A small space-robotics firm builds servicing arms to order for single missions. Each needs an arm that reaches out from a servicing craft, takes hold of a satellite by its launch adapter ring, and moves it or holds it still. The tool must be able to stay in place while the rest of the arm is moved clear of antennas. If power fails, the arm must stay where it is. Nothing may hang outside that could snag on the satellite.

The first arm for each customer is an engineering model. Insulated as for flight, it is folded, bolted to a vibration table and shaken, and later tried out on the floor. Ground equipment supplies power, commands and a two-channel stop. The customer provides the launch hold-downs.

The maker has turning, milling, grinding, sheet-metal, printing, sewing and electronics shops, and buys castings, forgings, drives, bearings and cables from space and industrial suppliers.

| Need | Target or limit |
|---|---|
| Number | 2 a year |
| Reach, base face to far end | at least 1,800 mm |
| Folded, above the base face | at most 1,400 mm high, 1,000 mm wide |
| Mass, arm with gripper | at most 80 kg |
| Payload in orbit | 1,000 kg, at up to 100 mm/s |
| Payload on Earth | 1 kg, arm within 0.6 m of the base axis |
| Joint speed | 5°/s |
| Load at the tool, borne and measured | 50 N and 50 Nm |
| Rings | 937, 1,194 and 1,666 mm; flange 25 to 80 mm wide, from 6 mm thick |
| Joint temperature | -30 to +70 °C |
| Supply | 28 V DC |
| Vibration table | M12 threads on a 100 mm grid |
| Hold-downs | 8 M5 on a 70 mm circle; at the wrist, on 46 mm |

## Design

**The floor is harder than orbit**

I start with the loads. A 1,000 kg satellite moving at 100 mm/s stops in 2 s under the 50 N allowed at the tool. With the arm stretched, the shoulder pitch sees 50 N × 1.55 m + 50 Nm = 127 Nm. On the floor there is no satellite, but the arm weighs something. I estimate 30 kg beyond the upper arm and 11 kg in it. Kept within 0.6 m of the base axis, that asks about (30 × 0.5 + 11 × 0.3) × 9.81 = 180 Nm of the shoulder. Gravity sizes the joints.

Six axes would place the tool, but the elbow could then not move while the tool stays put. I take seven: base turn, shoulder pitch, upper arm roll, elbow pitch, forearm roll, wrist pitch and tool roll.

The pitch joints lie across the arm, so neighbouring links run side by side, 314 mm apart at the shoulder and 259 mm at elbow and wrist. The forearm folds flat beside the upper arm with more than 50 mm between bare metal. The links add up to 409 + 688 + 391 + 537 = 2,025 mm.

One joint size throughout would save drawings. A large joint with its elbow comes out about 4.5 kg heavier than a small one, though. Four more of them would add 18 kg, taking the arm to 88 kg and the shoulder to about 270 Nm. So J1 to J3 are large and J4 to J7 small.

**A short joint with a long drive**

Each joint has a frameless motor, a 160:1 strain-wave gear, a spring-applied brake and two ring encoders, all round a central cable tube. Driven directly, 180 Nm would take 171 A at the large motor's 1.05 Nm/A. Through the gear at 75% efficiency it takes 1.4 A.

| | Large | Small |
|---|---|---|
| Continuous torque | 216 Nm, the gear's limit | 88 Nm, the motor's limit |
| Peak torque | 2.95 A × 1.05 × 160 × 0.75 = 372 Nm | 3.26 A × 0.45 × 160 × 0.75 = 176 Nm; 108 Nm in J7, held to 2 A |
| Brake × 160 | 400 Nm | 192 Nm; 96 Nm in J7 |

The large drive reaches 170 mm from the output face, plugs included. Housed whole between the flanges, with the same links, it would make the folded arm about 1,015 mm wide and 1,420 mm high, over both limits. I let motor, brake and controller reach into the next link instead, so the flanges stand only 84 mm apart, and 69 mm in the small joint.

Bending goes through two thin-section angular contact bearings, back to back and spread by ground spacers. Their seats decide the material. On a 93 mm radius, 50 K of change would open an aluminium seat by about 0.06 mm against the steel ring, but a titanium one by under 0.01 mm. Housing, output shaft and retainer are therefore titanium grade 2, with seats ground to their measured bearings.

A large flange has 17 M5 screws on a 211 mm circle, and a 6 mm dowel in the eighteenth place. At 372 Nm of bending the worst screw takes 4 × 372 / (17 × 0.211) = 415 N.

**Links cut from solid**

At two arms a year no casting tool earns its place. Elbows, cones and tubes are turned and milled from 7075. An elbow is hollowed through its two mouths and a slanted opening, which a lid closes; the same opening gives access to the drive. The upper arm tube is 152 mm across with a 2.5 mm wall. At 372 Nm its plain wall sees 9 MPa, against a yield of about 500 MPa; the load from shaking is still to be worked out. The gripper's covers are laser-cut sheet.

Every elbow and the forearm carry a flat pad for the 70 mm hold-down pattern, and the wrist neck has one for 46 mm. The base ring takes 36 M8 screws into a 20 mm plate, which 13 M12 screws hold to the table's grid.

**Catching a ring with one motor**

Plain jaws would hold the ring only by friction. At 250 N a jaw and a friction of 0.3 that is 150 N, and over the 57 mm from the middle to a hook about 9 Nm, far short of 50 Nm. A second drive to pull the ring down would add a motor and its leads.

Instead, each of two carts carries two hooked fingers on guides slanted at 55°. When the hooks meet the flange's sides, the carts keep closing and the fingers slide down, pulling the flange onto a fixed seat. Half a cart's 250 N gives 125 / tan 55° = 87 N of pull a finger, before springs and friction. A dry PTFE film on the hooks keeps that friction down.

One Tr10 × 2 screw, right- and left-handed, moves both carts. Its slope is 2 / (π × 9) = 0.07, below a friction of 0.15, so it holds without power. Closing takes about 0.5 Nm at 150 rpm, or 8 W, from a 30 W gear motor.

I could read tool forces from motor currents, but a quarter of the torque is lost in the gear, and that loss varies. A strain-gauged ring with six struts sits behind the gripper instead. Twelve bridges feed three boards.

**One harness through seven turns**

A harness looped outside the joints could snag, so it runs inside. Eleven 3 mm cables form a 14 mm bundle: eight supply pairs, the bus, a heater pair and an earth strap. It passes the small joints' 17 mm tube. A grommet grips the bundle once a joint, so it twists between grips and never at a contact. It is laid untwisted in the middle of each joint's range.

Each joint has its own controller, which leaves only short leads to motor, brake, heater and encoders. Inside the gripper, flat ribbons roll between two walls. A second 28 V rail feeds survival heaters through thermostats, even when the stop has cut the drives. Fabric insulation covers the links and closes with studs and tape.

**Building and opening it**

Each drive is built as a cartridge. Cup and circular spline are meshed first and pushed over the wave generator in plain sight. The cartridge then goes into the housing, and the finished joint onto the link before it. Joints and links follow from the base outward, with the harness threaded as they go. The gripper is built aside; it comes off with one plug and four M5 screws. Blankets go on last.

**Against the brief**

- Number: two a year suits machining from stock; no part made in house needs a mould.
- Reach: met, 2,025 mm against 1,800 mm.
- Folded size: met, about 1,250 mm high and 860 mm wide over the blankets, against 1,400 and 1,000 mm.
- Mass: met on estimate as drawn, 70 of 80 kg; the large J4 asked for below leaves 5.5 kg at most, too little for an estimate. To be weighed.
- 1,000 kg in orbit: met, if the stop is gentle enough. With the satellite's centre of mass 2 m to the side of the braking force, 50 Nm allows only 25 N, and the stop takes 4 s instead of 2 s. At the full 50 N and 50 Nm, J4 sees 50 × 0.86 + 50 = 93 Nm, over its continuous 88 Nm but only while stopping. At 5°/s the shoulder alone gives 135 mm/s at the tool.
- 1 kg on Earth: missed for continuous work, met for short moves. With the forearm level, J4 needs about 130 Nm. It can move that briefly, and its brake holds it at rest, but it can't work so continuously. Before release J4 must become a large joint, good for 216 Nm, with new links on both sides. That adds at least 4.5 kg, and 4.5 × 0.5 × 9.81 = 22 Nm to the shoulder's 180 Nm. With 1 × 0.6 × 9.81 = 6 Nm for the payload, the shoulder is at 208 of its 216 Nm, too close for estimated masses, so its torque, the mass and the folded width must be worked out again.
- Joint speed: met up to continuous torque with cool windings, where the large joint takes 1.71 A × 6.1 ohm + 14 rad/s × 1.05 = 25 V of the 28 V. Hot copper can use up the rest, so that case is to be worked out. Both joint sizes reach their peak torque only up to about 2°/s on 28 V.
- 50 N and 50 Nm: the narrowest ring puts an estimated 140 Nm on a finger guide rated for 200 Nm. Strength and measurement are to be tested.
- Rings: flange sizes met. The hooks pass 92 mm when open, close to 22 mm and come down to about 5 mm above the seat. Grip on all three diameters is to be tried.
- Moving the arm round a still tool: seven axes allow it; the room it needs is to be tested.
- Staying put without power: met at rest by the brakes, 400 Nm against the shoulder's 208 Nm and 192 Nm against J4's 130 Nm, and in the gripper by the screw. It is missed with a satellite in motion. Braking one this way can exceed 50 N at the tool and is to be tested: the shoulder's brake slips only at 400 Nm, or 400 / 1.55 = 258 N. Before an arm moves a satellite, a reserve supply must be there to keep drives, brakes and both stop channels alive through a gentle stop of 4 s; its size is to be worked out. In orbit the stop must cut them only after those 4 s, on the floor at once.
- Nothing outside to snag: met on the arm, missed at the gripper, where eight finger springs lie open on the sides and need covers. Nine short bonding leads run outside the joints, and slack loops in them would stand some 40 mm out from the flanges. Five therefore go straight from an earth stud to the flange screw over it, 25 mm at most. Two lie in the groove between a housing's flanges, glued down with silicone, and two lie on the blankets, stitched down.
- Temperature: the output bearings' fits allow for it; the steel parts seated in aluminium are to be tested. Where the aluminium motor housing sits in titanium, 50 K of cooling opens the fit by about 0.07 mm, against 0.025 mm for all the gear's fits together. It must get a seat that stays centred in the cold. From 60 °C the controllers turn the torque down; what is left at 70 °C must be worked out.
- Supply, table and hold-down patterns: met. Survival of the shaking is to be tested with the customer's hold-downs.

The model still has the small J4 and its links, and lacks the reserve supply, the delayed stop for orbit, the spring covers and the motor housing's new seat.

Some weak spots stay open. The joints have no hard stops; only the controllers limit travel, so each joint needs a hard stop, a trailing one where it turns 350° or more. J7's drive could give 176 Nm, over the force sensor's 150 Nm overload, and only its controller's software holds it to 2 A. That is 2 × 0.45 × 160 = 144 Nm at most, even with no loss in the gear, but the limit must move into hardware. Its brake slips at 128 Nm at most. The ground seats tie each housing and shaft to their own bearings. A finger pushed down by hand must also be let up by hand, or it bends its stop pins, until these get buffers.

design.py (build123d, millimetres) builds the pieces and their assembly, and ends with product, the parts list, where each made piece names the folder of its shop programs. Its other words: bodies: what moves as one, the first standing still; joins: how the copies of a body hold; joints: a tree, each at 0 in the pose drawn; stops: copies that meet at the end of a range; couples: gears, screws, belts and cables; followers: pushed along until they touch; springs: their two ends; cables: drawn only; order: each copy with the way it comes from, and how far; show: about six seconds of the product at work; stands: false if it is held, hung or bolted down; mounted: what a wall, door or bench holds; part_of: the larger machine; yearly: how many are made in a year; spec: the ratings, loads, sizes and flows of such a product; drives: what moves each axis; tools: tool points with their payload; unit: two parts of one bought reducer or screw. Part 1 of 5:

FILE: design.py
"""Satellite servicing arm: seven hollow joints, force sensor and ring gripper, folded on its test plate."""
import math
from collections import defaultdict
from dataclasses import dataclass
from functools import cache

from build123d import *


# ---- Shop standards
PITCH = {2: 0.4, 2.5: 0.45, 3: 0.5, 4: 0.7, 5: 0.8, 6: 1, 8: 1.25, 12: 1.75}
CLEAR = {2: 2.4, 2.5: 2.9, 3: 3.4, 4: 4.5, 5: 5.5, 8: 9, 12: 13.5}
HEAD = {2: (3.8, 1.5), 2.5: (4.5, 2), 3: (5.5, 2.5), 4: (7, 3), 5: (8.5, 4), 8: (13, 6), 12: (18, 10)}  # ISO 4762: head, key
PLAY, JOINT_PLAY, FLANGE_PLAY = 0.025, 0.05, 0.1  # off the radius of a spigot: at the encoder (H7/g6, turned and gauged), at the arm's flanges, and everywhere else
# Radial play of the bearings in their seats and of the gear's three pilots, each ground or fine-turned to its measured mate.
# The five fits between cup and circular spline add up to 0.025 at worst, which is 0.05 of run-out, and to 0.022 of run-out as a rule.
# The output pairs sit in titanium, which stays within 0.01 of their steel on the radius from -40 to 80 C.
OUTPUT_FIT, INPUT_FIT, GEAR_FIT = 0.005, 0.005, 0.005
SEAL_GAP = 0.25  # of the gap seals round the gear's grease and the brake's dust; their faces carry an anti-creep film
PRESS = 0.02  # a dowel's hole is reamed so much under size, and the hole that slides over it so much over
DOWEL_FLOAT = 1.5  # the second dowel of a pair stands in a slot, so much longer than wide
SPRING_PIN_HOLE = 0.1  # over a coiled pin's size: drilled, H12
BOND = 0.03  # glue line of a bonded seat
LEAD = 0.5  # lead-in chamfer
CORNER = 3.5  # inside corner left by a 6 mm cutter

# ---- Pose
J6_POSE, J7_POSE = 5, 4
RANGES = [(-175, 175), (-120, 120), (-175, 175), (0, 360), (-175, 175), (-360 + J6_POSE, J6_POSE), (-175 - J7_POSE, 175 - J7_POSE)]

# ---- Flanges, common to both joint sizes
LUG_WIDTH, LUG_THICK, LUG_RIM, LUG_SLOT = 15, 4.5, 3.5, 10.4
RIM = 13  # a link's tapped flange
SPIGOT = 3
DOWEL, DOWEL_IN = 6, 7  # takes the place of one screw and clocks the flange
EARTH_AT, EARTH_STUD, TERMINAL_THICK, TERMINAL_END = 36, 10, 0.8, (14, 0, 2.9)  # a housing's earth stud, and where a lead leaves a ring terminal

# ---- Levels in a joint, from its output face
OUTPUT_TOP, RETAINER_FROM, HOUSING_FROM, BEARING_FROM = 9.5, 10.5, 18, 20
WEB_TOP, WEB_POCKET, RIM_POCKET, CUP_FROM, CUP_BOSS = 11, 9.5, 5, 8, 5
HUB_SKIN, HOUSING_SKIN, STUD_SKIN, SPLINE_PILOT = 2, 3, 4, 4  # walls of hub and housing at their reliefs, and under the earth stud
SHIELD_FLANGE, SHIELD_WALL, SHIELD_ROOM = 1.5, 1.2, 1  # the grease shield, and the room that it leaves the cup to flex in
THERMOSTAT, THERMOSTAT_ANGLE, BOND_ANGLE = (12, 6), 45, 90  # across and high; it and the earth straps' screw are on the motor housing's flange
HUB_WALL, SHOULDER, CLAMP_THICK, MOTOR_FLANGE, SPLINE_FLANGE = 7, 2.5, 3, 3.5, 9
LEDGE, LEDGE_LUG, RETAINER_RELIEF = 6, 12, 4  # a housing's ledge is left only round the motor housing's screws, and a retainer is relieved behind its labyrinth
OUTPUT_BEARING_WIDTH, INPUT_BEARING_WIDTH, INPUT_SPACER, SPACER_WALL = 8, 7, 6, 1.5
WINDING, NUT_THICK, THIN_WALL, BRAKE_COLLAR, BRAKE_LUG = 6.5, 6, 3, 11, 9
BRAKE_LENGTH, CARRIER_THICK, ENCODER_THICK, STANDOFF = 16, 2, 3, 8
RATIO = 160
BOARD_R, BOARD_HOLE_R, BOARD_BOLT_R, BOARD_THICK = 43, 13, 38.5, 1.6
CUP_SCREWS, CUP_DOWELS, SPLINE_SCREWS, ENCODER_SCREWS = 8, 4, 12, 3
SUPPLY_D, BUS_D, MOTOR_LEAD_D, LEAD_D, WIRE_D, BUNDLE_R = 3, 3, 3, 1.6, 1.2, 5.5
ENCODER_SPIGOT, READER_SPIGOT, CLAMP_BORE = 2, 1.5, 9  # how high the output encoder's two pilots are, and the clamp's bore under the hub
SPACER_COLLAR, COLLAR_PLAY = 2, 0.3
HARNESS_LEG, HARNESS_TOP, HARNESS_ARM, HARNESS_SEAT, HARNESS_WAY = 7, 12, 9, 6, 14.5  # the harness bracket, from the board's top
CLAMP_AT, CLAMP_FOOT, CLAMP_AXIS, CLAMP_WAYS = 17.5, 1, 2.8, {"heater": 5.5, "bus": 8.9, "earth": 12.3}  # grips the leads that go on to the next joint
GROMMET_D, GROMMET_LENGTH, GROMMET_SQUEEZE = 17, 8, 0.2
LEAD_ANGLE = {"motor": 202.5, "output encoder": 270}  # where leads leave the motor housing
SOCKETS = {"supply": (0, 36, 17.6), "bus out": (76, 35, 7), "bus in": (104, 35, 7), "brake": (154, 36, 7), "motor": (180, 36, 17.6),
           "encoders": (270, 36, 7)}  # angle, radius, and height with the plug
CONTACT_HEIGHT = 8.5  # a Micro-Fit plug's wires run down inside it to the top of its header
LEAD_NOTCH, LEAD_HOLE, LEAD_BUSH = 7, 5.5, 5


@dataclass(frozen=True)
class Size:
    """One of the two joint sizes with its elbow. All round sizes are radii."""
    name: str
    band: float  # the bare housing
    lugs: int
    length: float  # between the two flange faces
    leg: float  # elbow: flange face to the crossing of the axes
    hub: float  # output bearings' bore
    bearing: float  # output bearings' outside
    gear: float  # circular spline
    cup: float  # flexible cup
    cup_length: float
    spline_width: float
    cup_bolts: float
    gear_screw: int  # screws and dowels of cup and circular spline
    clamp_screws: int  # how many
    motor_screws: int  # how many
    journal: float  # input bearings' bore
    seat: float  # wave generator's and brake's seat
    bore: float  # input shaft
    tube: float  # cable tube
    stator: float
    rotor_bore: float
    stack: float
    lid_seat: float  # elbow: slanted face from the crossing of the axes
    lid: tuple  # half length, half width, end radius
    cap: float  # blanket over the lid
    pad: float  # hold-down pad, from each axis
    walls: tuple  # elbow: all round, under the pad and under the lid's seat
    terraces: tuple  # steps of the elbow's cavity, as parts of its radius
    corner: float  # that the T-slot cutter leaves in the elbow's cavity
    scalloped: bool  # the elbow's rims, where their weight tells on J2

    flange = property(lambda s: s.band + 11)
    bolts = property(lambda s: s.band + 5.5)
    gusset = property(lambda s: LUG_RIM + s.flange - s.band)
    pilot = property(lambda s: s.band - 3)
    spigot = property(lambda s: s.pilot - JOINT_PLAY)
    half_pitch = property(lambda s: 180 / s.lugs)
    output_bearing = property(lambda s: (s.hub, s.bearing, OUTPUT_BEARING_WIDTH))
    input_bearing = property(lambda s: (s.journal, s.journal_outside, INPUT_BEARING_WIDTH))
    bearing_to = property(lambda s: s.length - 21)
    spacer = property(lambda s: s.bearing_to - BEARING_FROM - 2 * OUTPUT_BEARING_WIDTH)
    clamp_bolts = property(lambda s: s.hub - HUB_WALL / 2)
    track = property(lambda s: (s.hub - 18, s.hub - HUB_WALL))
    motor_flange = property(lambda s: s.bearing - 1)
    motor_bolts = property(lambda s: s.bearing - 7)
    spline_bolts = property(lambda s: s.gear - 5)
    gear_to = property(lambda s: CUP_FROM + s.cup_length)
    gear_from = property(lambda s: s.gear_to - s.spline_width)
    journal_outside = property(lambda s: s.journal + 6)
    journal_from = property(lambda s: s.gear_to + 8)
    journal_to = property(lambda s: s.journal_from + 2 * INPUT_BEARING_WIDTH + INPUT_SPACER)
    stack_from = property(lambda s: s.journal_to + 4 + WINDING)
    motor_to = property(lambda s: s.stack_from + s.stack + WINDING + 2)
    motor = property(lambda s: s.stator + 8.5)
    waist = property(lambda s: s.stator + THIN_WALL)
    hub_relief = property(lambda s: (s.hub - HUB_SKIN, (WEB_TOP + 1, s.bearing_to - 8.5)))
    seat_relief = property(lambda s: (s.band - STUD_SKIN, (BEARING_FROM + OUTPUT_BEARING_WIDTH + 1, s.bearing_to - OUTPUT_BEARING_WIDTH - 1)))
    ledge_relief = property(lambda s: (s.band - HOUSING_SKIN, (s.bearing_to + 3, s.length - MOTOR_FLANGE - LEDGE)))
    ledge = property(lambda s: s.motor_bolts - 4.5)
    cup_boss = property(lambda s: s.cup_bolts + 6)
    collar = property(lambda s: s.journal + 2)
    rotor_relief = property(lambda s: (s.rotor_bore - THIN_WALL, (s.stack_from - 1, s.stack_from + s.stack - 2)))
    brake_bolts = property(lambda s: s.stator + 4)
    thread = property(lambda s: s.seat - 1.5)
    carrier_at = property(lambda s: s.motor_to + BRAKE_LENGTH)
    encoder_at = property(lambda s: s.carrier_at + CARRIER_THICK)
    board_at = property(lambda s: s.encoder_at + ENCODER_THICK + STANDOFF)
    tube_to = property(lambda s: s.board_at - 2)
    dart = property(lambda s: round(s.cap / math.sqrt(2)) - BLANKET_BULGE)


# Gears: cup-type component sets of size 32 and 25, ordered with a large bore. Motors: frameless 85 x 23 and 70 x 10.
LARGE = Size("Large", band=100, lugs=18, length=84, leg=115, hub=85, bearing=93,
             gear=55, cup=41, cup_length=44, spline_width=16, cup_bolts=25, gear_screw=5, clamp_screws=12, motor_screws=12,
             journal=20, seat=19, bore=15.5, tube=14, stator=42.5, rotor_bore=26, stack=23,
             lid_seat=20, lid=(136, 105, 76), cap=45, pad=28, walls=(4, 9, 11), terraces=(0.62, 0.22), corner=32, scalloped=False)
SMALL = Size("Small", band=78, lugs=12, length=69, leg=95, hub=65, bearing=73,
             gear=42.5, cup=31.5, cup_length=34, spline_width=12, cup_bolts=19, gear_screw=4, clamp_screws=8, motor_screws=8,
             journal=15, seat=14, bore=10.75, tube=10, stator=34.5, rotor_bore=21, stack=10,
             lid_seat=16, lid=(109, 83, 60), cap=39, pad=20, walls=(2.5, 7, 8), terraces=(0.82, 0.7, 0.58, 0.46, 0.34, 0.22, 0.1), corner=26, scalloped=True)
TUBE_WALL, TUBE_SKIM, TUBE_GUIDE = 1.5, 0.2, 5

# ---- Elbows and lids
PAD_SINK, PAD_BOLT_R, PAD_SMALL_HOLES = 5, 35, [(x, z) for x in (2, -24) for z in (-5, 16)]
POCKET_CORNER = 10
PILOT_LAND, RIM_BOSS, RIM_CORNER = 4, 5.5, 20  # of a scalloped rim
LID_RIM, OPENING_FLOOR = 10, 22
STUD_FROM_FACE, STUD_BOSS = 17, 6
LID_FLANGE, LID_HEIGHT, LID_BEVEL, LID_LIP, LID_TOP = 4, 16, 9, 2, 1.5
LID_STEPS = (6, 3, 0)  # its inside follows the bevel, so far below the top's underside
LID_SCREW_ANGLE = 22

# ---- Test plate
PLATE_THICK, IN_TABLE = 20, 12.5  # the plate, and how far its screws reach below it
PLATE_SIZE, PLATE_CENTRE, PLATE_CORNER, GRID = (800, 1050), (50, -300), 130, 100
PLATE_BOLTS = [(-3, 1), (-3, 0), (-3, -1), (-3, -2), (-3, -3), (-3, -4), (-2, 2), (2, 2), (3, 2), (3, -2), (3, -3), (4, -3), (3, -4)]
PLATE_HOLES = [(-2, 1), (4, 1), (-2, 0), (4, 0), (-2, -1), (2, -1), (3, -1), (4, -1), (-2, -2), (-1, -2), (1, -2), (2, -2), (4, -2),
               (-1, -3), (0, -3), (1, -3), (2, -3), (-2, -4), (-1, -4), (2, -4), (4, -4)]
PLATE_FRONT_HOLES = [(i, j) for i in range(-2, 4) for j in (-6, -7)]
PLATE_EDGE_HOLES = [(260, 486), (324, 450), (360, 386), (380, 290), (350, 175), (380, 131)]  # from the centre, in each quarter
HOLD_DOWNS = {(-186, -301): [(64, 12.5), (64, 32.5), (45, 22.5)], (50, -450): [(64, 12.5), (64, 32.5), (45, 22.5)],
              (282, 55): [(80, 12), (60, 22), (94, 29)]}  # radius and angle, mirrored eight ways
HOLD_DOWN_DOWEL, HOLD_DOWN_DOWELS = 8, (58, 67.5)  # a pair across each of the two front patterns: radius and angle
HANDLE_X, HANDLE_Y, HANDLE_SPAN, HANDLE_HEIGHT, HANDLE_BAR = 196, 197, 150, 61, 15

# ---- Base
RING_R, RING_THICK, RING_HUB, RING_HEIGHT, RING_BORE, RING_RIB = 180, 9, 143, 16, 105, 3
RIBS, RING_OUTER_BOLTS, RING_INNER_BOLTS, RING_INNER_ANGLE = 12, 170, 159, 4.5
BASE_HEIGHT = 210
CONE_HEIGHT = BASE_HEIGHT - RING_HEIGHT
CONE_R, CONE_BORE, CONE_FOOT, CONE_BOLTS = 139, 109.5, 12, 127
CONE_BAY = ((CONE_FOOT, 112.5, 33), (179, 100.5, 46))  # height, distance from the axis and width, at foot and head
BAY_CORNER, BAY_FILLET = 6.5, 3
CONE_SLOT = ((CONE_FOOT, 116, 20), (162, 116, 8))
CONNECTOR_ANGLE, CONNECTOR_AT, CONNECTOR_CUTOUT, CONNECTOR_PITCH = 150, 60, (12, 42.5), 47  # D-sub 25
BASE_DOWELS, BASE_DOWEL_IN = (90, 210), 10  # from the plate into a hole and a slot of the ring
CONE_DOWEL, CONE_DOWEL_DEPTH = 330, 6  # from the ring into a slot of the cone, which the ring's spigot centres
CROSSBAR, CROSSBAR_ANGLE, BASE_POST, BASE_POST_AT, BASE_CLAMP = 14, CONNECTOR_ANGLE - 90, 50, 24, (60, 24, 10)  # they hold the harness under J1

# ---- Upper arm, forearm and wrist
REDUCER_LENGTH, REDUCER_CONE = 125, (8, 100)
REDUCER_BAY = ((15, 99, 49), (104, 77.8, 38))
ARM_TUBE_LENGTH, ARM_TUBE_R, ARM_TUBE_BORE, ARM_TUBE_FLANGE = 269, 76, 73.5, 8.5
FOREARM_LENGTH, FOREARM_BORE, BOOM_R, BOOM_LUG = 132, 84, 78.5, 12
FOREARM_RELIEF = (75.5, (96, 124))
LUG_VENT, LUG_VENT_AT = 2.4, 9  # lets the air out of each of the forearm's blind threads
STUD_BAND, STUD_WALL = 6, 5  # half the width of the band that takes a blanket's studs, and its wall
FOREARM_PAD, FOREARM_PAD_FACE, FOREARM_PAD_AT, FOREARM_PAD_BLEND = (90, 76), 84, 56, 26
WRIST_LENGTH, WRIST_SHOULDER, WRIST_ROOF, WRIST_HOLE = 82, 66, 8, 34
WRIST_OPENING, WRIST_LOBE = 41.5, 9  # room for the plugs of J7's controller, between the seats of the gripper's
DOWEL_ANGLES = {"base cone": 90, "reducer": 190, "arm tube": 165, "forearm": 195, "forearm end": -15, "wrist cone": 15}
NECK_LENGTH, NECK_BORE, NECK_R, NECK_BOSS = 62, 44, 47, 7
NECK_PAD, NECK_PAD_FACE, NECK_PAD_BOLT_R = (56, 54), 78, 23
NECK_HOLLOW, NECK_HOLLOW_AT = (46, 21, 6.5), 59  # behind the pad

# ---- Force and torque sensor
SENSOR_R, SENSOR_HEIGHT, SENSOR_FLANGE, SENSOR_BOLTS = 60, 50, 11, 52
SENSOR_BORE, SENSOR_WALL, SENSOR_RECESS, SENSOR_RECESS_DEPTH = 41, 3, 47, 5
SENSOR_WINDOW, SENSOR_WINDOW_FLOOR, SENSOR_DOWEL_ANGLE = (56, 9, 25), 27, 30  # base, tip and height between two struts
SENSOR_SLOT_DEPTH = 6  # for the neck's second dowel
SENSOR_RELIEF, TOOL_DOWEL_R, TOOL_DOWELS = (16, 0.5), 54, (15, 165)  # between the pads of the tool face; its dowels let a tool on one way only
COVER_THICK, COVER_R, COVER_HEIGHT, COVER_BOLTS = 2.5, 35, 8, 44
COVER_RIM = 1.9  # keeps the screw heads 0.6 below the sensor's faces
SENSOR_BOARD_R, SENSOR_BOARD_HOLE_R, SENSOR_POSTS = 40, 5, 36.5
SENSOR_BUS_SOCKET, GAUGE_SOCKETS, GAUGE_HEIGHT, GAUGE_ARC = (15, 0), ((9.5, 25), (-9.5, 25)), 5, 7
SIDE_PLUG = (6, 2)  # where a lead leaves a side-entry JST GH: from the socket's middle, and over the board
MICRO_D_CUTOUT, MICRO_D_PITCH, MICRO_D_SHELL, MICRO_D_FLANGE = (21.2, 7.6), 24.5, (18, 4.7), (30, 7.8)  # Micro-D 25
PLUG_FLANGE, PLUG_TOP, PLUG_EXIT, SERVICE_LOOP = (6.2, 8.7), 16, 12.5, 28  # its cable plug, from the cover; and the radius of the turn of slack at it
INLINE, INLINE_AT = (7, 22), 14  # the through cable's round connector passes the boards' holes

# ---- Gripper: x across the jaws, z from the underside of the frame
COUPLING_HEIGHT, COUPLING_R, COUPLING_FLANGE, COUPLING_BOLTS, FLUTES = 28, 50, 7, 44.5, 12
COUPLING_BORE, COUPLING_PILOT = 38, 4
COUPLING_ANGLES, COUPLING_DOWEL_R = (48, 132, 228, 312), 43  # a driver reaches these screws with the gripper complete
FRAME_TOP, FRAME_HALF, CHANNEL_HALF, FRAME_FLANGE_R, FRAME_FLANGE = 58, 28, 16, 61, 10
FRAME_OUTLINE = [(52, 0), (52, -19), (105, -1), (143, 28, 6.5), (186, 28), (208, 46), (208, FRAME_TOP)]
FRAME_RECESS, FRAME_RECESS_DEPTH = [(66, 0), (103, 3), (138, 31), (138, 49), (66, 49)], 9
FRAME_END_RECESS = [(144, 32), (186, 32), (186, 49), (144, 49)]
CHANNEL_FLOOR, CHANNEL_STEP, CHANNEL_END_FLOOR = 6, 100, 33
PLUG_SLOT, PLUG_SLOT_AT, JUNCTION, JUNCTION_AT = (33, 12), -24, (14, 20, 8), -56  # the floor passes the sensor's plug, whose cable ends in a junction block
FLANGE_SCREW_R, FLANGE_SCREW_ANGLES = 56.5, (18, 36, 54)  # under the flange, either side of each leg of the seat
SLOPE_COVERS, SLOPE_COVER_THICK, SLOPE_SCREW_ROW, KEEL_WINDOW = {"keel": (1, 52, 18), "slope": (2, 42, 15)}, 1.5, 22.5, (24, 20)  # edge of the outline, length, screws
SCREW_Z, MOTOR_Z, SCREW_HALF, SCREW_D, SCREW_LEAD = 45, 21, 195, 10, 2  # Tr10 x 2
SCREW_BEARING, PINION_BORE = (SCREW_D / 2, 9.5, 5), 6
BULKHEAD_X, BULKHEAD_THICK, BULKHEAD_SCREWS, MOTOR_BOLTS, BULKHEAD_WAY = 68, 10, (11, 22), 8.5, (12, 34)
MODULE, TEETH, GEAR_WIDTH, GEAR_HUB, GEAR_LENGTH, SET_SCREW_AT, BACKLASH = 1, 24, 6, 9, 14, 10.5, 0.08
PINION_GAP = 0.5  # the pinion is set so far off the bulkhead
RAIL_Y, RAIL_FROM, CARRIAGES_X, CART_TRAVEL, NUT_X = 22, 20, (120, 183), 80, 184
CART_HALF, CHEEK, BRIDGE_FROM, BRIDGE = 50.5, 7, 107, (68, 75)
BRIDGE_WINDOW, BRIDGE_WINDOW_AT, CART_STRIKER, CART_SWITCH_Z = (42, 18), 148, (158.5, 56), 40.5
CART_OUTLINE = [(204, 45), (204, 75), (168, 101), (148, 104, 6.5), (109, 141), (91, 126), (91, 105), (96, 98, 6.5), (96, 71), (121.5, 34.5), (133, 34.5, 6.5), (167, 15)]
CART_POCKETS, CART_POCKET_DEPTH = [[(172, 60), (194, 60), (194, 73), (186, 79), (172, 72)], [(167, 55), (194, 55), (194, 46), (182, 36)]], 5.5
RAIL_POCKET = (17, 11)  # between the screws of a finger's rail
CART_PLUG = [(199.5, 51), (199.5, 69)]
SLANT, SLANT_THROUGH, SLANT_RAIL_FROM, FINGER_AT, FINGER_TRAVEL = 55, (127, 84), -76, 8, 68  # the hooks come down to 5 above the seat
FINGER_Y, FINGER_THICK, FINGER_FACE, FINGER_TOP = 60, 8, 57, 151
FINGER_OUTLINE = [(FINGER_FACE, FINGER_TOP), (FINGER_FACE, 80), (90, 80, CORNER), (90, 33), (132, 36), (171, 65), (171, 73), (144, 98, 6.5), (115, 139), (85, FINGER_TOP)]
FINGER_POCKETS = [[(67, 107), (77, 107), (85, 98), (67, 85)], [(99, 84), (89, 95), (73, 84)], [(95, 72), (104, 72), (104, 40), (95, 40)], [(107, 68), (122, 45), (107, 45)]]
FINGER_POCKET_DEPTH, FINGER_DIMPLE = 6, (7, 3)
FINGER_SEAT, FINGER_SEAT_ENDS, FINGER_STOP = 1, (-50, 58), (-36, -22.5)  # the guide carrier's seat, along the guide; the cart's stop pin
GUIDE_CARRIER, CARRIER_BACK, CARRIER_SHOULDER = 90, 2, 2
GIB_WALL, GIB_GAP, GIB_FROM, GIB_SCREWS = 4, 0.2, 1.5, (-27, -9, 9, 27)  # the carrier's wall, whose set screws preload the rollers
# The leads that move are flat flex ribbons, screwed down at both ends. Each rolls as a U between two walls, and so has no slack and can't leave its lane.
RIBBON, RIBBON_END, RIBBON_GROOVE = (6, 0.3), (10, 6, 1.6), (6.4, 0.8)
RIBBON_LANE, RIBBON_ON_FINGER, RIBBON_ON_CHEEK, RIBBON_BEND, CHEEK_LEAD_HOLE = -28, 52, -1, -7, 6.5  # a finger's, across and along its guide
CART_RIBBON_Z, CART_RIBBON_ENDS, CART_RIBBON_BEND = 53.5, (80, 131), 152  # a cart's, behind the frame: its screws on frame and cheek
WALL_HOLES, BUSH_HOLE, GUARD_TUBE_D, GUARD_TUBE = {"cart": (60, 52), "switch": (178, 39)}, 4.5, 4.3, 25  # the fixed leads' ways through the walls, and past the gears
CLIP, MIDDLE_CLIPS, SWITCH_CLIPS, CHEEK_CLIPS, BRIDGE_CLIP = (6, 6, 3.5), [(-25, 34), (40, 34)], [(110, 39), (150, 39)], [(140, 63), (180, 63)], 150
COVER_AXIS = 132.5
FINGER_COVER = [(FINGER_FACE, FINGER_TOP), (FINGER_FACE, 114), (79, 114), (105, COVER_AXIS), (79, FINGER_TOP)]
FINGER_COVER_SCREWS = sorted({(x, COVER_AXIS + side * z) for x, z in ((61, 8), (66.5, 8), (66.5, 0), (84, 8), (92, 5), (99, 0)) for side in (-1, 1)})
FINGER_COVER_THICK, FINGER_COVER_SINK = 1.5, 2.5
EYE_Z, EYE, EYE_LEAD = (118, 146), (13, 5, 4), 68.5  # optical sensors
HOOK_OUTLINE = [(52, 80), (66, 80), (66, 150), (48, 150), (46, 148), (46, 145), (52, 142, 1.6)]
HOOK_THICK, HOOK_SCREWS, HOOK_HOLES = 5, [(61.5, z) for z in (88, 128.5, 136.5)], [(61.5, z) for z in (115, 121)]
STRIKER, SWITCH_ACROSS, SWITCH_HOLES, SWITCH_THICK, SWITCH_LEVER = (-33, 25), 40.5, (-3.25, 3.25), 5.8, 7.4
SEAT_TOP, SEAT_THICK, SEAT_HALF, SEAT_WIDE, SEAT_LEG, SEAT_LEG_HALF = 82, 5, (25, 40), 71.5, 56, 10.5
SEAT_SCREWS, SEAT_DOWEL, SEAT_DOWEL_DEPTH = [(x, 65) for x in (-5.5, 5.5)], (0, 60), 6.5  # one leg has a hole for its dowel and the other a slot
BRACKET_THICK, BRACKET_OUTLINE = 6, [(11, 40), (35, 58, CORNER), (43, 58), (60, 69), (60, SEAT_TOP)]
BRACKET_POCKET, BRACKET_SCREWS = [(31, 78), (13, 78), (13, 47), (31, 61)], [(x, z) for x in (-6.5, 6.5) for z in (44, 60, 77)]
BRACKET_HOLES, BRACKET_SLOT = [(x, z) for x in (-6.5, 6.5) for z in (49.5, 54.5, 66, 71)], (36, 4, 60.5)  # length, width and middle of the slot
SPRING_Y, SPRING_R, SPRING_WIRE, SPRING_COILS, ANCHOR_R = 82.5, 4.5, 0.8, 50, 1.5
SPRING_FREE = 45
SPRING_ENDS = [((158, 60.5), (55, 74)), ((143, 50.5), (40, 64))]  # on the finger, on the bracket

# ---- Blankets: multilayer insulation faced with glass cloth
BLANKET, BLANKET_BULGE, BLANKET_OVER, BLANKET_CROWN, WINDOW_R = 3, 5, 4, 600, 48
SEAM, CUFF_LENGTH, CUFF_FROM = 1, 24, 6


@dataclass(frozen=True)
class Wrap:
    """A straight blanket in the coordinates of the link it covers. Radii are inside."""
    z: tuple
    r: tuple
    seam: float  # angle of the closure
    stud: tuple  # height and radius of the spacers' seats
    spacer: float
    folds: tuple = ()  # a cone's: how many, and their radius

    def crest(self, r):
        return self.folds[1] + (r - self.folds[1]) / math.cos(math.pi / self.folds[0]) if self.folds else r


BASE_WRAP = Wrap((4, 198), (158, 113.6), 225, (187.5, LARGE.flange), 5, (12, 98))
REDUCER_WRAP = Wrap((-4, 128), (117.7, 96), 105, (6.5, LARGE.flange), 5, (12, 80))
ARM_WRAP = Wrap((-2, 263), (90.5, 90.5), 215, (135, ARM_TUBE_BORE + STUD_WALL), 12)
FOREARM_WRAP = Wrap((1, 126), (90.5, 90.5), 270, (89, BOOM_R), 12)
WRIST_WRAP = Wrap((-9, 181), (92, 80), 0, (23, SMALL.pilot + STUD_WALL), 10, (4, 78))
FOREARM_GAP, STUD_ANGLES, STRIP = 92, (45, 135), (11, 2)
STUD_LENGTH = {5: 16, 10: 18, 12: 20}  # for each length of spacer
WRIST_WINDOW, BASE_WINDOW = (270, 101, 43), (CONNECTOR_ANGLE, 74, 33)  # angle, height, radius


# ================================================================ sketches and holes

def polar(r, angle):
    return r * math.cos(math.radians(angle)), r * math.sin(math.radians(angle))


def chamfered(points):
    """The corners of an outline; a third number breaks that corner."""
    out = []
    for before, point, after in zip(points[-1:] + points, points, points[1:] + points[:1]):
        here = Vector(*point[:2])
        legs = [here + (Vector(*p[:2]) - here).normalized() * point[2] for p in (before, after)] if len(point) == 3 else [here]
        out += [(p.X, p.Y) for p in legs]
    return out


def anticlockwise(points):
    area = sum(a[0] * b[1] - b[0] * a[1] for a, b in zip(points, points[1:] + points[:1]))
    return points if area > 0 else points[::-1]


def section(profile):
    """Half of a turned piece, from (radius, height) corners."""
    with BuildSketch(Plane.XZ) as sketch:
        Polygon(*anticlockwise(chamfered(profile)), align=None)
    return sketch.sketch


def outline(points, plane=Plane.XY, radius=0):
    """A milled outline; a third number rounds that corner, radius all the others."""
    with BuildSketch(plane) as sketch:
        Polygon(*anticlockwise([p[:2] for p in points]), align=None)
        for point in points:
            if r := point[2] if len(point) == 3 else radius:
                fillet(sketch.vertices().sort_by_distance(point[:2])[0], r)
    return sketch.sketch


def both_sides(points):
    return points + [(-p[0], *p[1:]) for p in points[::-1]]


def ring_profile(inside, outside, start, end, edge=0.3):
    return [(inside, start, edge), (outside, start, edge), (outside, end, edge), (inside, end, edge)]


def oval_centres(a, b, r):
    """Four-arc oval: where the end arcs' and the side arcs' centres lie, and the angle at which they meet."""
    side = (a * a + b * b - 2 * a * r) / (2 * (b - r))
    return a - r, side - b, math.degrees(math.atan2(side - b, a - r))


def oval(size, inset, plane):
    a, b, r = size
    end, _, angle = oval_centres(a, b, r)
    x, y, _ = Vector(end, 0) + Vector(polar(r - inset, angle))
    with BuildSketch(plane) as sketch:
        with BuildLine():
            ThreePointArc((x, -y), (a - inset, 0), (x, y))
            ThreePointArc((x, y), (0, b - inset), (-x, y))
            ThreePointArc((-x, y), (inset - a, 0), (-x, -y))
            ThreePointArc((-x, -y), (0, inset - b), (x, -y))
        make_face()
    return sketch.sketch


def scallops(s, phase, z):
    """What is milled away between the lugs of a flange."""
    root = s.band + 0.25
    with BuildSketch(Plane.XY.offset(z)) as sketch:
        Circle(s.flange + 2)
        Circle(root, mode=Mode.SUBTRACT)
        with PolarLocations(s.flange, s.lugs, phase):
            Rectangle(30, LUG_WIDTH, mode=Mode.SUBTRACT)
        fillet([v for v in sketch.vertices() if math.hypot(v.X, v.Y) < root + 0.1], CORNER)
    return sketch.sketch


def drilled(d, depth):
    Cylinder(d / 2, depth, align=(Align.CENTER, Align.CENTER, Align.MAX), mode=Mode.SUBTRACT)


def tapped(d, depth):
    """A blind thread with its core hole."""
    drilled(d, depth)
    drilled(d - PITCH[d], depth + 1.5 * PITCH[d] + 0.2)


def counterbored(d, depth, sink):
    drilled(CLEAR[d], depth)
    drilled(HEAD[d][0] + 1, sink)


def countersunk(d, depth, across):
    drilled(d, depth)
    Cone(d / 2, across / 2, (across - d) / 2, align=(Align.CENTER, Align.CENTER, Align.MAX), mode=Mode.SUBTRACT)


def dowel_slot(d, seat, toward):
    """In place of a pair's second hole: it fits the dowel across, and points at what locates the piece."""
    x, y, z = seat.position
    with BuildSketch(Plane.XY.offset(z)) as slot:
        with Locations((x, y)):
            SlotCenterToCenter(DOWEL_FLOAT, d + PRESS, rotation=math.degrees(math.atan2(toward.position.Y - y, toward.position.X - x)))
    return slot.sketch


def up(z):
    return Pos(0, 0, z)


def down(z):
    return Pos(0, 0, z) * Rot(180, 0, 0)


def circle_of(r, count, start, face):
    """Places on a bolt circle; face is up(z) or down(z)."""
    return [Pos(*polar(r, start + 360 * k / count)) * face for k in range(count)]


def flange_seats(s, face, dowel=None):
    """The places of a flange's dowel, which lies at that angle, and of its screws."""
    first, *others = circle_of(s.bolts, s.lugs, s.half_pitch if dowel is None else dowel, face)
    return first, others


def tapped_flange(s, face, angle=None):
    dowel, screws = flange_seats(s, face, angle)
    with Locations(screws):
        tapped(5, 9)
    with Locations(dowel):
        drilled(DOWEL - PRESS, DOWEL_IN + 0.3)


def drilled_flange(s, face, thick, angle=None):
    dowel, screws = flange_seats(s, face, angle)
    with Locations(screws):
        drilled(CLEAR[5], thick)
    with Locations(dowel):
        drilled(DOWEL + PRESS, thick)


def radial(r, angle, z):
    return Rot(0, 0, angle) * Pos(r, 0, z) * Rot(0, 90, 0)


def on_side(side, y, x, z):
    """A place on a face that looks to the front (side -1) or the back (side 1)."""
    return Location(Plane((x, side * y, z), (1, 0, 0), (0, side, 0)))


def bay_plane(bay, angle):
    (z0, r0, _), (z1, r1, _) = bay
    return Plane(Rot(0, 0, angle) * Location(Plane((r0, 0, z0), (0, 1, 0), (z1 - z0, 0, r0 - r1))))


def bay_outline(bay, angle, corner):
    (z0, r0, foot), (z1, r1, head) = bay
    return outline(both_sides([(foot / 2, 0), (head / 2, math.hypot(z1 - z0, r1 - r0))]), bay_plane(bay, angle), corner)


def bay_mouth(bay):
    """A bay between two ribs, seen from the side."""
    (z0, _, foot), (z1, _, head) = bay
    return outline(both_sides([(foot / 2, z0), (head / 2, z1)]), Plane.YZ, BAY_CORNER)


def bay_pocket(bay):
    with BuildPart() as pocket:
        extrude(bay_mouth(bay), RING_R)
        split(bisect_by=bay_plane(bay, 0), keep=Keep.TOP)
        fillet(pocket.faces().sort_by(Axis.X)[0].edges(), BAY_FILLET)
    return pocket.part


def slant(along, across):
    """A point of the finger's guide: along it toward the hook, across it toward the outside."""
    (ux, uz), (vx, vz) = polar(along, 180 - SLANT), polar(across, 90 - SLANT)
    return SLANT_THROUGH[0] + ux + vx, SLANT_THROUGH[1] + uz + vz


# ================================================================ test plate and base

def ring_bolts():
    inner = [polar(RING_INNER_BOLTS, (k + 0.5) * 360 / RIBS + side * RING_INNER_ANGLE) for k in range(RIBS) for side in (-1, 1)]
    return [polar(RING_OUTER_BOLTS, k * 360 / RIBS) for k in range(RIBS)] + inner


def base_dowels(z):
    return [Pos(*polar(CONE_BOLTS, angle), z) for angle in BASE_DOWELS]


HANDLES = [(PLATE_CENTRE[0] + side * HANDLE_X, HANDLE_Y) for side in (-1, 1)]
HANDLE_FEET = [(x + side * HANDLE_SPAN / 2, y) for x, y in HANDLES for side in (-1, 1)]


def make_test_plate():
    top = up(PLATE_THICK)
    edge = [(PLATE_CENTRE[0] + i * x, PLATE_CENTRE[1] + j * y) for x, y in PLATE_EDGE_HOLES for i in (-1, 1) for j in (-1, 1)]
    hold_down = [Vector(centre) + Vector(polar(r, quarter + side * angle)) for centre, rings in HOLD_DOWNS.items()
                 for r, angle in rings for quarter in range(0, 360, 90) for side in (-1, 1)]
    with BuildPart() as plate:
        with BuildSketch():
            with Locations(PLATE_CENTRE):
                RectangleRounded(*PLATE_SIZE, PLATE_CORNER)
        extrude(amount=PLATE_THICK)
        with Locations([Pos(i * GRID, j * GRID) * top for i, j in PLATE_BOLTS]):
            drilled(CLEAR[12], PLATE_THICK)
        with Locations([Pos(i * GRID, j * GRID) * top for i, j in PLATE_HOLES + PLATE_FRONT_HOLES]):
            countersunk(CLEAR[12], PLATE_THICK, 20)
        with Locations([Pos(*p) * top for p in ring_bolts() + edge]):
            drilled(8, PLATE_THICK)
        with Locations([Pos(p) * top for p in hold_down]):
            drilled(6, PLATE_THICK)
        with Locations([Pos(centre) * p for centre in list(HOLD_DOWNS)[:2] for p in circle_of(HOLD_DOWN_DOWELS[0], 2, HOLD_DOWN_DOWELS[1], top)]):
            drilled(HOLD_DOWN_DOWEL + PRESS, PLATE_THICK)
        with Locations([Pos(*p) * down(0) for p in HANDLE_FEET]):
            countersunk(CLEAR[8], PLATE_THICK, 18)
        with Locations(base_dowels(PLATE_THICK)):
            drilled(DOWEL - PRESS, PLATE_THICK)
    return plate.part


RING_RIB_SLOPE = [(RING_HUB + 4, RING_HEIGHT), (RING_R, RING_THICK + 1)]


RING_SLOT = dowel_slot(DOWEL, *base_dowels(RING_HEIGHT)[::-1])
CONE_SLOT_FOR_DOWEL = dowel_slot(DOWEL, Pos(*polar(CONE_BOLTS, CONE_DOWEL)), up(0))


def ring_windows():
    with BuildSketch() as windows:
        Circle(RING_BORE)
        Rectangle(2 * RING_R, CROSSBAR, rotation=CROSSBAR_ANGLE, mode=Mode.SUBTRACT)
        fillet(windows.vertices().filter_by(lambda v: abs(abs(v.Y * math.cos(math.radians(CROSSBAR_ANGLE)) - v.X * math.sin(math.radians(CROSSBAR_ANGLE))) - CROSSBAR / 2) < 0.01), 10)
    return windows.sketch


def base_posts(z):
    return circle_of(BASE_POST_AT, 2, CROSSBAR_ANGLE, up(z))


def make_base_ring():
    with BuildPart() as ring:
        with BuildSketch() as hub:
            Circle(RING_HUB)
            with PolarLocations((RING_HUB + RING_R) / 2, RIBS, 180 / RIBS):
                Rectangle(RING_R - RING_HUB + 4, RING_RIB)
            fillet([v for v in hub.vertices() if math.hypot(v.X, v.Y) < RING_HUB + 0.1], CORNER)
            Circle(RING_R, mode=Mode.INTERSECT)
        extrude(amount=RING_HEIGHT)
        revolve(section(RING_RIB_SLOPE + [(RING_R + 1, RING_THICK + 1), (RING_R + 1, RING_HEIGHT)]), Axis.Z, mode=Mode.SUBTRACT)
        with BuildSketch():
            Circle(RING_R)
        extrude(amount=RING_THICK)
        with BuildSketch(Plane.XY.offset(RING_HEIGHT)):
            Circle(CONE_BORE - FLANGE_PLAY)  # spigot for the cone
        extrude(amount=2)
        with Locations(up(RING_HEIGHT + 2)):
            drilled(2 * RING_BORE, RING_HEIGHT + 2 - RING_THICK)
        extrude(ring_windows(), RING_THICK, mode=Mode.SUBTRACT)
        with Locations(base_posts(RING_THICK)):
            drilled(4, RING_THICK)
        with Locations([Pos(*p, RING_THICK) for p in ring_bolts()]):
            drilled(CLEAR[8], RING_THICK)
        with Locations(circle_of(CONE_BOLTS, RIBS, 180 / RIBS, up(RING_HEIGHT))):
            drilled(8, RING_HEIGHT)
        with Locations(base_dowels(RING_HEIGHT)[0]):
            drilled(DOWEL + PRESS, RING_HEIGHT)
        extrude(RING_SLOT, -RING_HEIGHT, mode=Mode.SUBTRACT)
        with Locations((*polar(CONE_BOLTS, CONE_DOWEL), RING_HEIGHT)):
            drilled(DOWEL - PRESS, RING_HEIGHT)
    return ring.part


def make_base_clamp():
    """Stands on two posts, and holds the grommet that grips the whole harness between the connector and J1"""
    length, width, thick = BASE_CLAMP
    with BuildPart() as clamp:
        with BuildSketch():
            RectangleRounded(length, width, 6)
        extrude(amount=thick)
        with Locations(up(thick)):
            drilled(HARNESS_WAY, thick)
            drilled(GROMMET_D, GROMMET_LENGTH)
        with Locations(circle_of(BASE_POST_AT, 2, 0, up(thick))):
            drilled(CLEAR[4], thick)
    return clamp.part


def base_cone_profile():
    return [(CONE_BORE, 0, LEAD), (CONE_R, 0, LEAD), (CONE_R, CONE_FOOT), (LARGE.flange, CONE_HEIGHT - RIM), (LARGE.flange, CONE_HEIGHT, LEAD),
            (LARGE.pilot, CONE_HEIGHT, LEAD), (LARGE.pilot, CONE_HEIGHT - RIM), (CONE_BORE, 4)]


CONNECTOR = Location(bay_plane(CONE_BAY, CONNECTOR_ANGLE)) * Pos(0, CONNECTOR_AT)
CONNECTOR_SCREWS = [Pos(0, side * CONNECTOR_PITCH / 2) for side in (-1, 1)]


def stud_seats(wrap):
    return [radial(wrap.stud[1], angle, wrap.stud[0]) for angle in STUD_ANGLES]


def connector_cutout():
    with BuildSketch(Plane(CONNECTOR)) as cutout:
        RectangleRounded(*CONNECTOR_CUTOUT, 3.2)
    return cutout.sketch


def make_base_cone():
    with BuildPart() as cone:
        revolve(section(base_cone_profile()), Axis.Z)
        bay = bay_pocket(CONE_BAY)
        with PolarLocations(0, RIBS):
            add(bay, mode=Mode.SUBTRACT)
        for k in range(RIBS):
            extrude(bay_outline(CONE_SLOT, (k + 0.5) * 360 / RIBS, 3.2), 40, mode=Mode.SUBTRACT)
        with Locations(circle_of(CONE_BOLTS, RIBS, 180 / RIBS, down(0))):
            drilled(CLEAR[8], CONE_FOOT)
        extrude(CONE_SLOT_FOR_DOWEL, CONE_DOWEL_DEPTH, mode=Mode.SUBTRACT)
        tapped_flange(LARGE, up(CONE_HEIGHT), DOWEL_ANGLES["base cone"])
        extrude(connector_cutout(), 8, dir=polar(-1, CONNECTOR_ANGLE), mode=Mode.SUBTRACT)
        with Locations([CONNECTOR * p for p in CONNECTOR_SCREWS]):
            drilled(3, 8)
        with Locations(stud_seats(BASE_WRAP)):
            tapped(4, 9.5)
    return cone.part


# ================================================================ joints, in the coordinates of the joint

def relief(bore, r, heights):
    """A groove that lightens a bore, from its upper to its lower edge."""
    return [(bore, heights[1]), (r, heights[1]), (r, heights[0]), (bore, heights[0])]


def output_shaft_profile(s, stock=0):
    """Bearing seat and cup's pilot are ground in one holding."""
    boss, seat, tube = s.cup_boss + GEAR_FIT - stock, s.hub - OUTPUT_FIT + stock, s.tube - TUBE_SKIM + BOND
    return [(s.tube - TUBE_WALL, 0, LEAD), (s.pilot - 4, 0), (s.pilot - 4, -SPIGOT), (s.spigot, -SPIGOT, LEAD), (s.spigot, 0),
            (s.flange, 0), (s.flange, LUG_THICK), (s.band, LUG_THICK), (s.band, OUTPUT_TOP), (s.hub + SHOULDER, OUTPUT_TOP),
            (s.hub + SHOULDER, BEARING_FROM), (seat, BEARING_FROM), (seat, s.bearing_to, LEAD + stock), (s.hub - HUB_WALL, s.bearing_to, LEAD),
            *relief(s.hub - HUB_WALL, *s.hub_relief), (s.hub - HUB_WALL, WEB_TOP), (boss, WEB_TOP, 0.3 + stock), (boss, CUP_FROM), (tube, CUP_FROM, LEAD), (tube, 2), (s.tube - TUBE_WALL, 2)]


def web_pockets(s, outside):
    inside = s.cup_boss + 2
    with BuildSketch() as pockets:
        Circle(outside)
        Circle(inside, mode=Mode.SUBTRACT)
        with PolarLocations((inside + outside) / 2, 6):
            Rectangle(outside, 5, mode=Mode.SUBTRACT)
        fillet(pockets.vertices(), 6.5)
    return pockets.sketch


def web_steps(s):
    """Radius and depth of the pockets under the rim and inside the hub."""
    return [(s.pilot - 5, RIM_POCKET), (s.hub - HUB_WALL / 2, WEB_POCKET)]


def cup_dowels(s, face):
    return circle_of(s.cup_bolts, CUP_DOWELS, 180 / CUP_SCREWS, face)


def cup_seats(s, face):
    return circle_of(s.cup_bolts, CUP_SCREWS, 0, face)


def spline_seats(s, z):
    return circle_of(s.spline_bolts, SPLINE_SCREWS, 180 / SPLINE_SCREWS, down(z))

def make_output_shaft(s):
    with BuildPart() as shaft:
        revolve(section(output_shaft_profile(s)), Axis.Z)
        extrude(scallops(s, s.half_pitch, 0), LUG_THICK, mode=Mode.SUBTRACT)
        drilled_flange(s, up(LUG_THICK), LUG_THICK)
        with Locations(circle_of(s.clamp_bolts, s.clamp_screws, 0, up(s.bearing_to))):
            tapped(3, 6)
        with Locations(cup_seats(s, down(0))):
            drilled(CLEAR[s.gear_screw], CUP_FROM)
        with Locations(cup_dowels(s, down(0))):
            drilled(s.gear_screw + SPRING_PIN_HOLE, CUP_FROM)
        for outside, depth in web_steps(s):
            extrude(web_pockets(s, outside), depth, mode=Mode.SUBTRACT)
    return shaft.part


def retainer_profile(s):
    inside, nose = s.hub + SHOULDER + 0.5, s.bearing - SHOULDER  # half a millimetre of labyrinth gap
    behind, step = s.bearing + 1, RETAINER_FROM + RETAINER_RELIEF
    return [(inside, step), (behind, step), (behind, RETAINER_FROM, 0.3), (s.flange, RETAINER_FROM), (s.flange, HOUSING_FROM), (s.bearing - FLANGE_PLAY, HOUSING_FROM),
            (s.bearing - FLANGE_PLAY, BEARING_FROM, LEAD), (nose, BEARING_FROM), (nose, BEARING_FROM - 1), (inside, BEARING_FROM - 1)]


def make_retainer(s):
    with BuildPart() as retainer:
        revolve(section(retainer_profile(s)), Axis.Z)
        extrude(scallops(s, 0, RETAINER_FROM), HOUSING_FROM - RETAINER_FROM, mode=Mode.SUBTRACT)
        with Locations(circle_of(s.bolts, s.lugs, 0, up(HOUSING_FROM))):
            drilled(5, HOUSING_FROM - RETAINER_FROM)
    return retainer.part


def housing_profile(s, stock=0):
    """Bearing seat and motor housing's pilot are ground in one holding."""
    gusset, ledge, end, seat, pilot = s.flange - s.band, s.ledge, s.length, s.bearing + OUTPUT_FIT - stock, s.motor_flange - stock
    return [(seat, HOUSING_FROM, LEAD + stock), (s.flange, HOUSING_FROM), (s.flange, HOUSING_FROM + LUG_RIM), (s.band, HOUSING_FROM + LUG_RIM + gusset),
            (s.band, end - LUG_RIM - gusset), (s.flange, end - LUG_RIM), (s.flange, end), (s.spigot, end), (s.spigot, end + SPIGOT, LEAD),
            (pilot, end + SPIGOT, LEAD + stock), (pilot, end - MOTOR_FLANGE), (ledge, end - MOTOR_FLANGE), (ledge, end - MOTOR_FLANGE - LEDGE),
            *relief(s.bearing - SHOULDER, *s.ledge_relief)[1:], (s.bearing - SHOULDER, s.bearing_to), (seat, s.bearing_to), *relief(seat, *s.seat_relief)]


def retainer_seats(s):
    return circle_of(s.bolts, s.lugs, 0, up(HOUSING_FROM + LUG_THICK))


def earth_seats(s):
    """One takes the earth stud; the other vents the room between the bearings."""
    return [radial(s.band, side + s.half_pitch, EARTH_AT) for side in (180, 0)]


def lug_slots(s, phase, z):
    """Room for the screw heads between the lugs' gussets."""
    with BuildSketch(Plane.XY.offset(z)) as slots:
        with PolarLocations(s.bolts + 5, s.lugs, phase):
            SlotCenterToCenter(10, LUG_SLOT)
    return slots.sketch


def ledge_bays(s):
    with BuildSketch(Plane.XY.offset(s.length - MOTOR_FLANGE)) as bays:
        Circle(s.motor_flange - 1)
        Circle(s.ledge - 4, mode=Mode.SUBTRACT)
        with PolarLocations(s.motor_bolts, s.motor_screws):
            Rectangle(30, LEDGE_LUG, mode=Mode.SUBTRACT)
        fillet([v for v in bays.vertices() if math.hypot(v.X, v.Y) > s.ledge], CORNER)
    return bays.sketch


def make_housing(s):
    reach = s.gusset
    with BuildPart() as housing:
        revolve(section(housing_profile(s)), Axis.Z)
        extrude(scallops(s, 0, HOUSING_FROM), reach, mode=Mode.SUBTRACT)
        extrude(scallops(s, s.half_pitch, s.length - reach), reach, mode=Mode.SUBTRACT)
        for z, phase in ((HOUSING_FROM + LUG_THICK, 0), (s.length - reach, s.half_pitch)):
            extrude(lug_slots(s, phase, z), reach - LUG_THICK, mode=Mode.SUBTRACT)
        with Locations(retainer_seats(s)):
            drilled(CLEAR[5], LUG_THICK)
        drilled_flange(s, down(s.length - LUG_THICK), LUG_THICK)
        with Locations(earth_seats(s)):
            drilled(4, s.band - s.bearing + 1)
        extrude(ledge_bays(s), -LEDGE, mode=Mode.SUBTRACT)
        with Locations(circle_of(s.motor_bolts, s.motor_screws, 0, up(s.length - MOTOR_FLANGE))):
            drilled(4, LEDGE)
    return housing.part


def spacer_profile(s, pair, side):
    """The spacer between the inner or the outer rings of the output or the input pair. Each set is ground to suit its bearings: that sets preload and clamping.
    A collar on the output pair's inner spacer holds the outer one in line while the housing goes over it."""
    bore, outside, length = (s.hub, s.bearing, s.spacer) if pair == "output" else (s.journal, s.journal_outside, INPUT_SPACER)
    profile = ring_profile(*((bore + 0.05, bore + SPACER_WALL) if side == "inner" else (outside - SPACER_WALL, outside - 0.05)), 0, length)
    if (pair, side) == ("output", "inner"):
        collar, start, end = outside - SPACER_WALL - COLLAR_PLAY, (length - SPACER_COLLAR) / 2, (length + SPACER_COLLAR) / 2
        profile[2:2] = [(bore + SPACER_WALL, start), (collar, start, LEAD), (collar, end, LEAD), (bore + SPACER_WALL, end)]
    return profile


def make_spacer(s, pair, side):
    with BuildPart() as spacer:
        revolve(section(spacer_profile(s, pair, side)), Axis.Z)
    return spacer.part


def output_clamp_profile(s):
    pilot, bore, top = s.hub - HUB_WALL - PLAY, s.hub - CLAMP_BORE, s.bearing_to + CLAMP_THICK
    return [(bore, s.bearing_to - 2), (pilot, s.bearing_to - 2, LEAD), (pilot, s.bearing_to), (s.hub + SHOULDER, s.bearing_to),
            (s.hub + SHOULDER, top, 0.3), (bore, top, 0.3)]


def make_output_clamp(s):
    with BuildPart() as clamp:
        revolve(section(output_clamp_profile(s)), Axis.Z)
        with Locations(circle_of(s.clamp_bolts, s.clamp_screws, 0, up(s.bearing_to + CLAMP_THICK))):
            drilled(CLEAR[3], CLAMP_THICK)
    return clamp.part


def input_clamp_profile(s):
    """Its bore is a gap seal on the wave generator's hub."""
    seat, r, bore = s.journal_from - 1, s.journal_outside, s.collar + SEAL_GAP
    return [(bore, seat - CLAMP_THICK, 0.3), (r + 8.5, seat - CLAMP_THICK, 0.3), (r + 8.5, seat, LEAD), (r - FLANGE_PLAY, seat),
            (r - FLANGE_PLAY, s.journal_from, 0.3), (r - 2, s.journal_from), (r - 2, seat + 0.5), (bore, seat + 0.5)]


def input_clamp_seats(s):
    return circle_of(s.journal_outside + 5, 4, 45, down(s.journal_from - 1 - CLAMP_THICK))


def make_input_clamp(s):
    with BuildPart() as clamp:
        revolve(section(input_clamp_profile(s)), Axis.Z)
        with Locations(input_clamp_seats(s)):
            drilled(CLEAR[3], CLAMP_THICK)
    return clamp.part


def motor_housing_profile(s):
    """The pilots of gear, encoder and flange are turned in one chucking with the bearing seat. Behind the bearings the bore is a gap seal on the shaft's collar."""
    r, flange, reader, front, seal = s.journal_outside, s.length - MOTOR_FLANGE, s.track[0] - PLAY, s.gear_to - SPLINE_PILOT, s.collar + SEAL_GAP
    return [(s.gear + GEAR_FIT, front, 0.3), (s.gear + 3, front, LEAD), (s.gear + 3, s.gear_to + SPLINE_FLANGE), (r + 9, s.gear_to + SPLINE_FLANGE),
            (r + 9, flange - READER_SPIGOT), (reader, flange - READER_SPIGOT, 0.3), (reader, flange), (s.motor_flange - GEAR_FIT, flange, LEAD),
            (s.motor_flange - GEAR_FIT, s.length), (s.waist, s.length), (s.waist, s.motor_to - BRAKE_COLLAR), (s.motor, s.motor_to - BRAKE_COLLAR), (s.motor, s.motor_to),
            (s.stator + BOND, s.motor_to, LEAD),
            (s.stator + BOND, s.stack_from), (s.stator - 1.5, s.stack_from), (s.stator - 1.5, s.journal_to + 3), (seal, s.journal_to + 3),
            (seal, s.journal_to + 0.5), (r - 2, s.journal_to + 0.5), (r - 2, s.journal_to), (r + INPUT_FIT, s.journal_to), (r + INPUT_FIT, s.journal_from - 1, LEAD),
            (r + 9, s.journal_from - 1), (r + 9, s.gear_to), (s.gear + GEAR_FIT, s.gear_to)]


def gear_shield_profile(s):
    inside, foot, flange = s.cup + SHIELD_ROOM, WEB_TOP + SEAL_GAP, s.gear_from - SHIELD_FLANGE
    return [(inside, foot), (inside + SHIELD_WALL, foot), (inside + SHIELD_WALL, flange), (s.gear, flange, 0.3), (s.gear, s.gear_from, 0.3), (inside, s.gear_from, 0.3)]


def make_gear_shield(s):
    """Goes under the circular spline's screws and down round the cup to a gap seal on the web: it parts the gear's grease from the output encoder"""
    with BuildPart() as shield:
        revolve(section(gear_shield_profile(s)), Axis.Z)
        with Locations(spline_seats(s, s.gear_from - SHIELD_FLANGE)):
            drilled(CLEAR[s.gear_screw], SHIELD_FLANGE)
    return shield.part


def encoder_seats(s):
    return circle_of(sum(s.track) / 2, ENCODER_SCREWS, 67.5, up(s.length))


def lead_hole(s):
    """The way for the output encoder's lead."""
    return Pos(*polar(sum(s.track) / 2, LEAD_ANGLE["output encoder"]), s.length)


def lead_notch(s):
    """The way for the motor's leads."""
    with BuildSketch(Plane.XY.offset(s.motor_to)) as notch:
        with PolarLocations(s.stator + 4, 1, LEAD_ANGLE["motor"]):
            Rectangle(14, LEAD_NOTCH)
    return notch.sketch


def collar_bays(s):
    """What is milled away between the brake's screws."""
    with BuildSketch(Plane.XY.offset(s.motor_to)) as bays:
        Circle(s.motor + 4)
        Circle(s.waist + 0.25, mode=Mode.SUBTRACT)
        with PolarLocations(s.motor, 4):
            Rectangle(30, BRAKE_LUG, mode=Mode.SUBTRACT)
        fillet([v for v in bays.vertices() if math.hypot(v.X, v.Y) < s.motor], CORNER)
    return bays.sketch


def make_motor_housing(s):
    with BuildPart() as housing:
        revolve(section(motor_housing_profile(s)), Axis.Z)
        with Locations(spline_seats(s, s.gear_to)):
            drilled(s.gear_screw, SPLINE_FLANGE)
        with Locations([seat * up(-CLAMP_THICK) for seat in input_clamp_seats(s)]):
            tapped(3, 6)
        with Locations(circle_of(s.motor_bolts, s.motor_screws, 0, up(s.length))):
            drilled(CLEAR[4], MOTOR_FLANGE)
        with Locations(encoder_seats(s)):
            drilled(CLEAR[3], MOTOR_FLANGE)
        with Locations(lead_hole(s)):
            drilled(LEAD_HOLE, MOTOR_FLANGE)
        with Locations(circle_of(s.brake_bolts, 4, 0, up(s.motor_to))):
            tapped(3, 8)
        extrude(collar_bays(s), -BRAKE_COLLAR, mode=Mode.SUBTRACT)
        extrude(lead_notch(s), -LEAD_NOTCH, mode=Mode.SUBTRACT)
    return housing.part


def input_shaft_profile(s):
    """As far as the rear bearing its bore is a gap seal on the cable tube, which closes the inside of the cup."""
    start, rotor_from, rotor_to, rear = s.gear_from - NUT_THICK - 1, s.stack_from - 1, s.stack_from + s.stack + 1, s.encoder_at + ENCODER_THICK + 0.5
    return [(s.tube + SEAL_GAP, start, 0.3), (s.thread, start, 0.7), (s.thread, s.gear_from - 1), (s.thread - 0.7, s.gear_from - 1), (s.thread - 0.7, s.gear_from + 1),
            (s.seat - 0.01, s.gear_from + 1, LEAD), (s.seat - 0.01, s.journal_from + 0.5), (s.journal - INPUT_FIT, s.journal_from + 0.5, 0.4), (s.journal - INPUT_FIT, s.journal_to),
            (s.collar, s.journal_to), (s.collar, rotor_from - 2), (s.rotor_bore + 1.5, rotor_from - 2), (s.rotor_bore + 1.5, rotor_from),
            (s.rotor_bore - BOND, rotor_from), (s.rotor_bore - BOND, rotor_to, LEAD), (s.seat - 0.01, rotor_to), (s.seat - 0.01, rear, 0.3),
            (s.thread - BOND, rear), (s.thread - BOND, rear + 4, 0.3), (s.bore, rear + 4, 0.2), *relief(s.bore, *s.rotor_relief),
            (s.bore, s.journal_to - 1), (s.tube + SEAL_GAP, s.journal_to - 3)]


def shaft_flats(s):
    """The flats that drive the wave generator and the brake disc: from, to."""
    return [(s.gear_from + 1, s.gear_to + 1), (s.motor_to + 1, s.encoder_at + ENCODER_THICK + 0.5)]


def make_input_shaft(s):
    with BuildPart() as shaft:
        revolve(section(input_shaft_profile(s)), Axis.Z)
        for start, end in shaft_flats(s):
            with Locations((s.seat - 1, 0, start)):
                Box(2, s.seat, end - start, align=(Align.MIN, Align.CENTER, Align.MIN), mode=Mode.SUBTRACT)
    return shaft.part


def cable_tube_profile(s):
    """Stock tube, turned at both ends: its foot stands square on the shoulder of its seat, and its head runs on the harness bracket."""
    bore, foot, head = s.tube - TUBE_WALL, s.tube - TUBE_SKIM, s.tube_to - TUBE_GUIDE - 1
    return [(bore, 2, 0.3), (foot, 2, 0.3), (foot, CUP_FROM + 1), (s.tube, CUP_FROM + 3), (s.tube, s.tube_to, 0.3),
            (bore + TUBE_SKIM, s.tube_to, LEAD), (bore + TUBE_SKIM, head), (bore, head - 2)]


def make_cable_tube(s):
    with BuildPart() as tube:
        revolve(section(cable_tube_profile(s)), Axis.Z)
    return tube.part


def harness_nose(s):
    """Radius and lower end of the bracket's nose."""
    return s.tube - TUBE_WALL + TUBE_SKIM - 0.08, s.tube_to - TUBE_GUIDE - s.board_at - BOARD_THICK
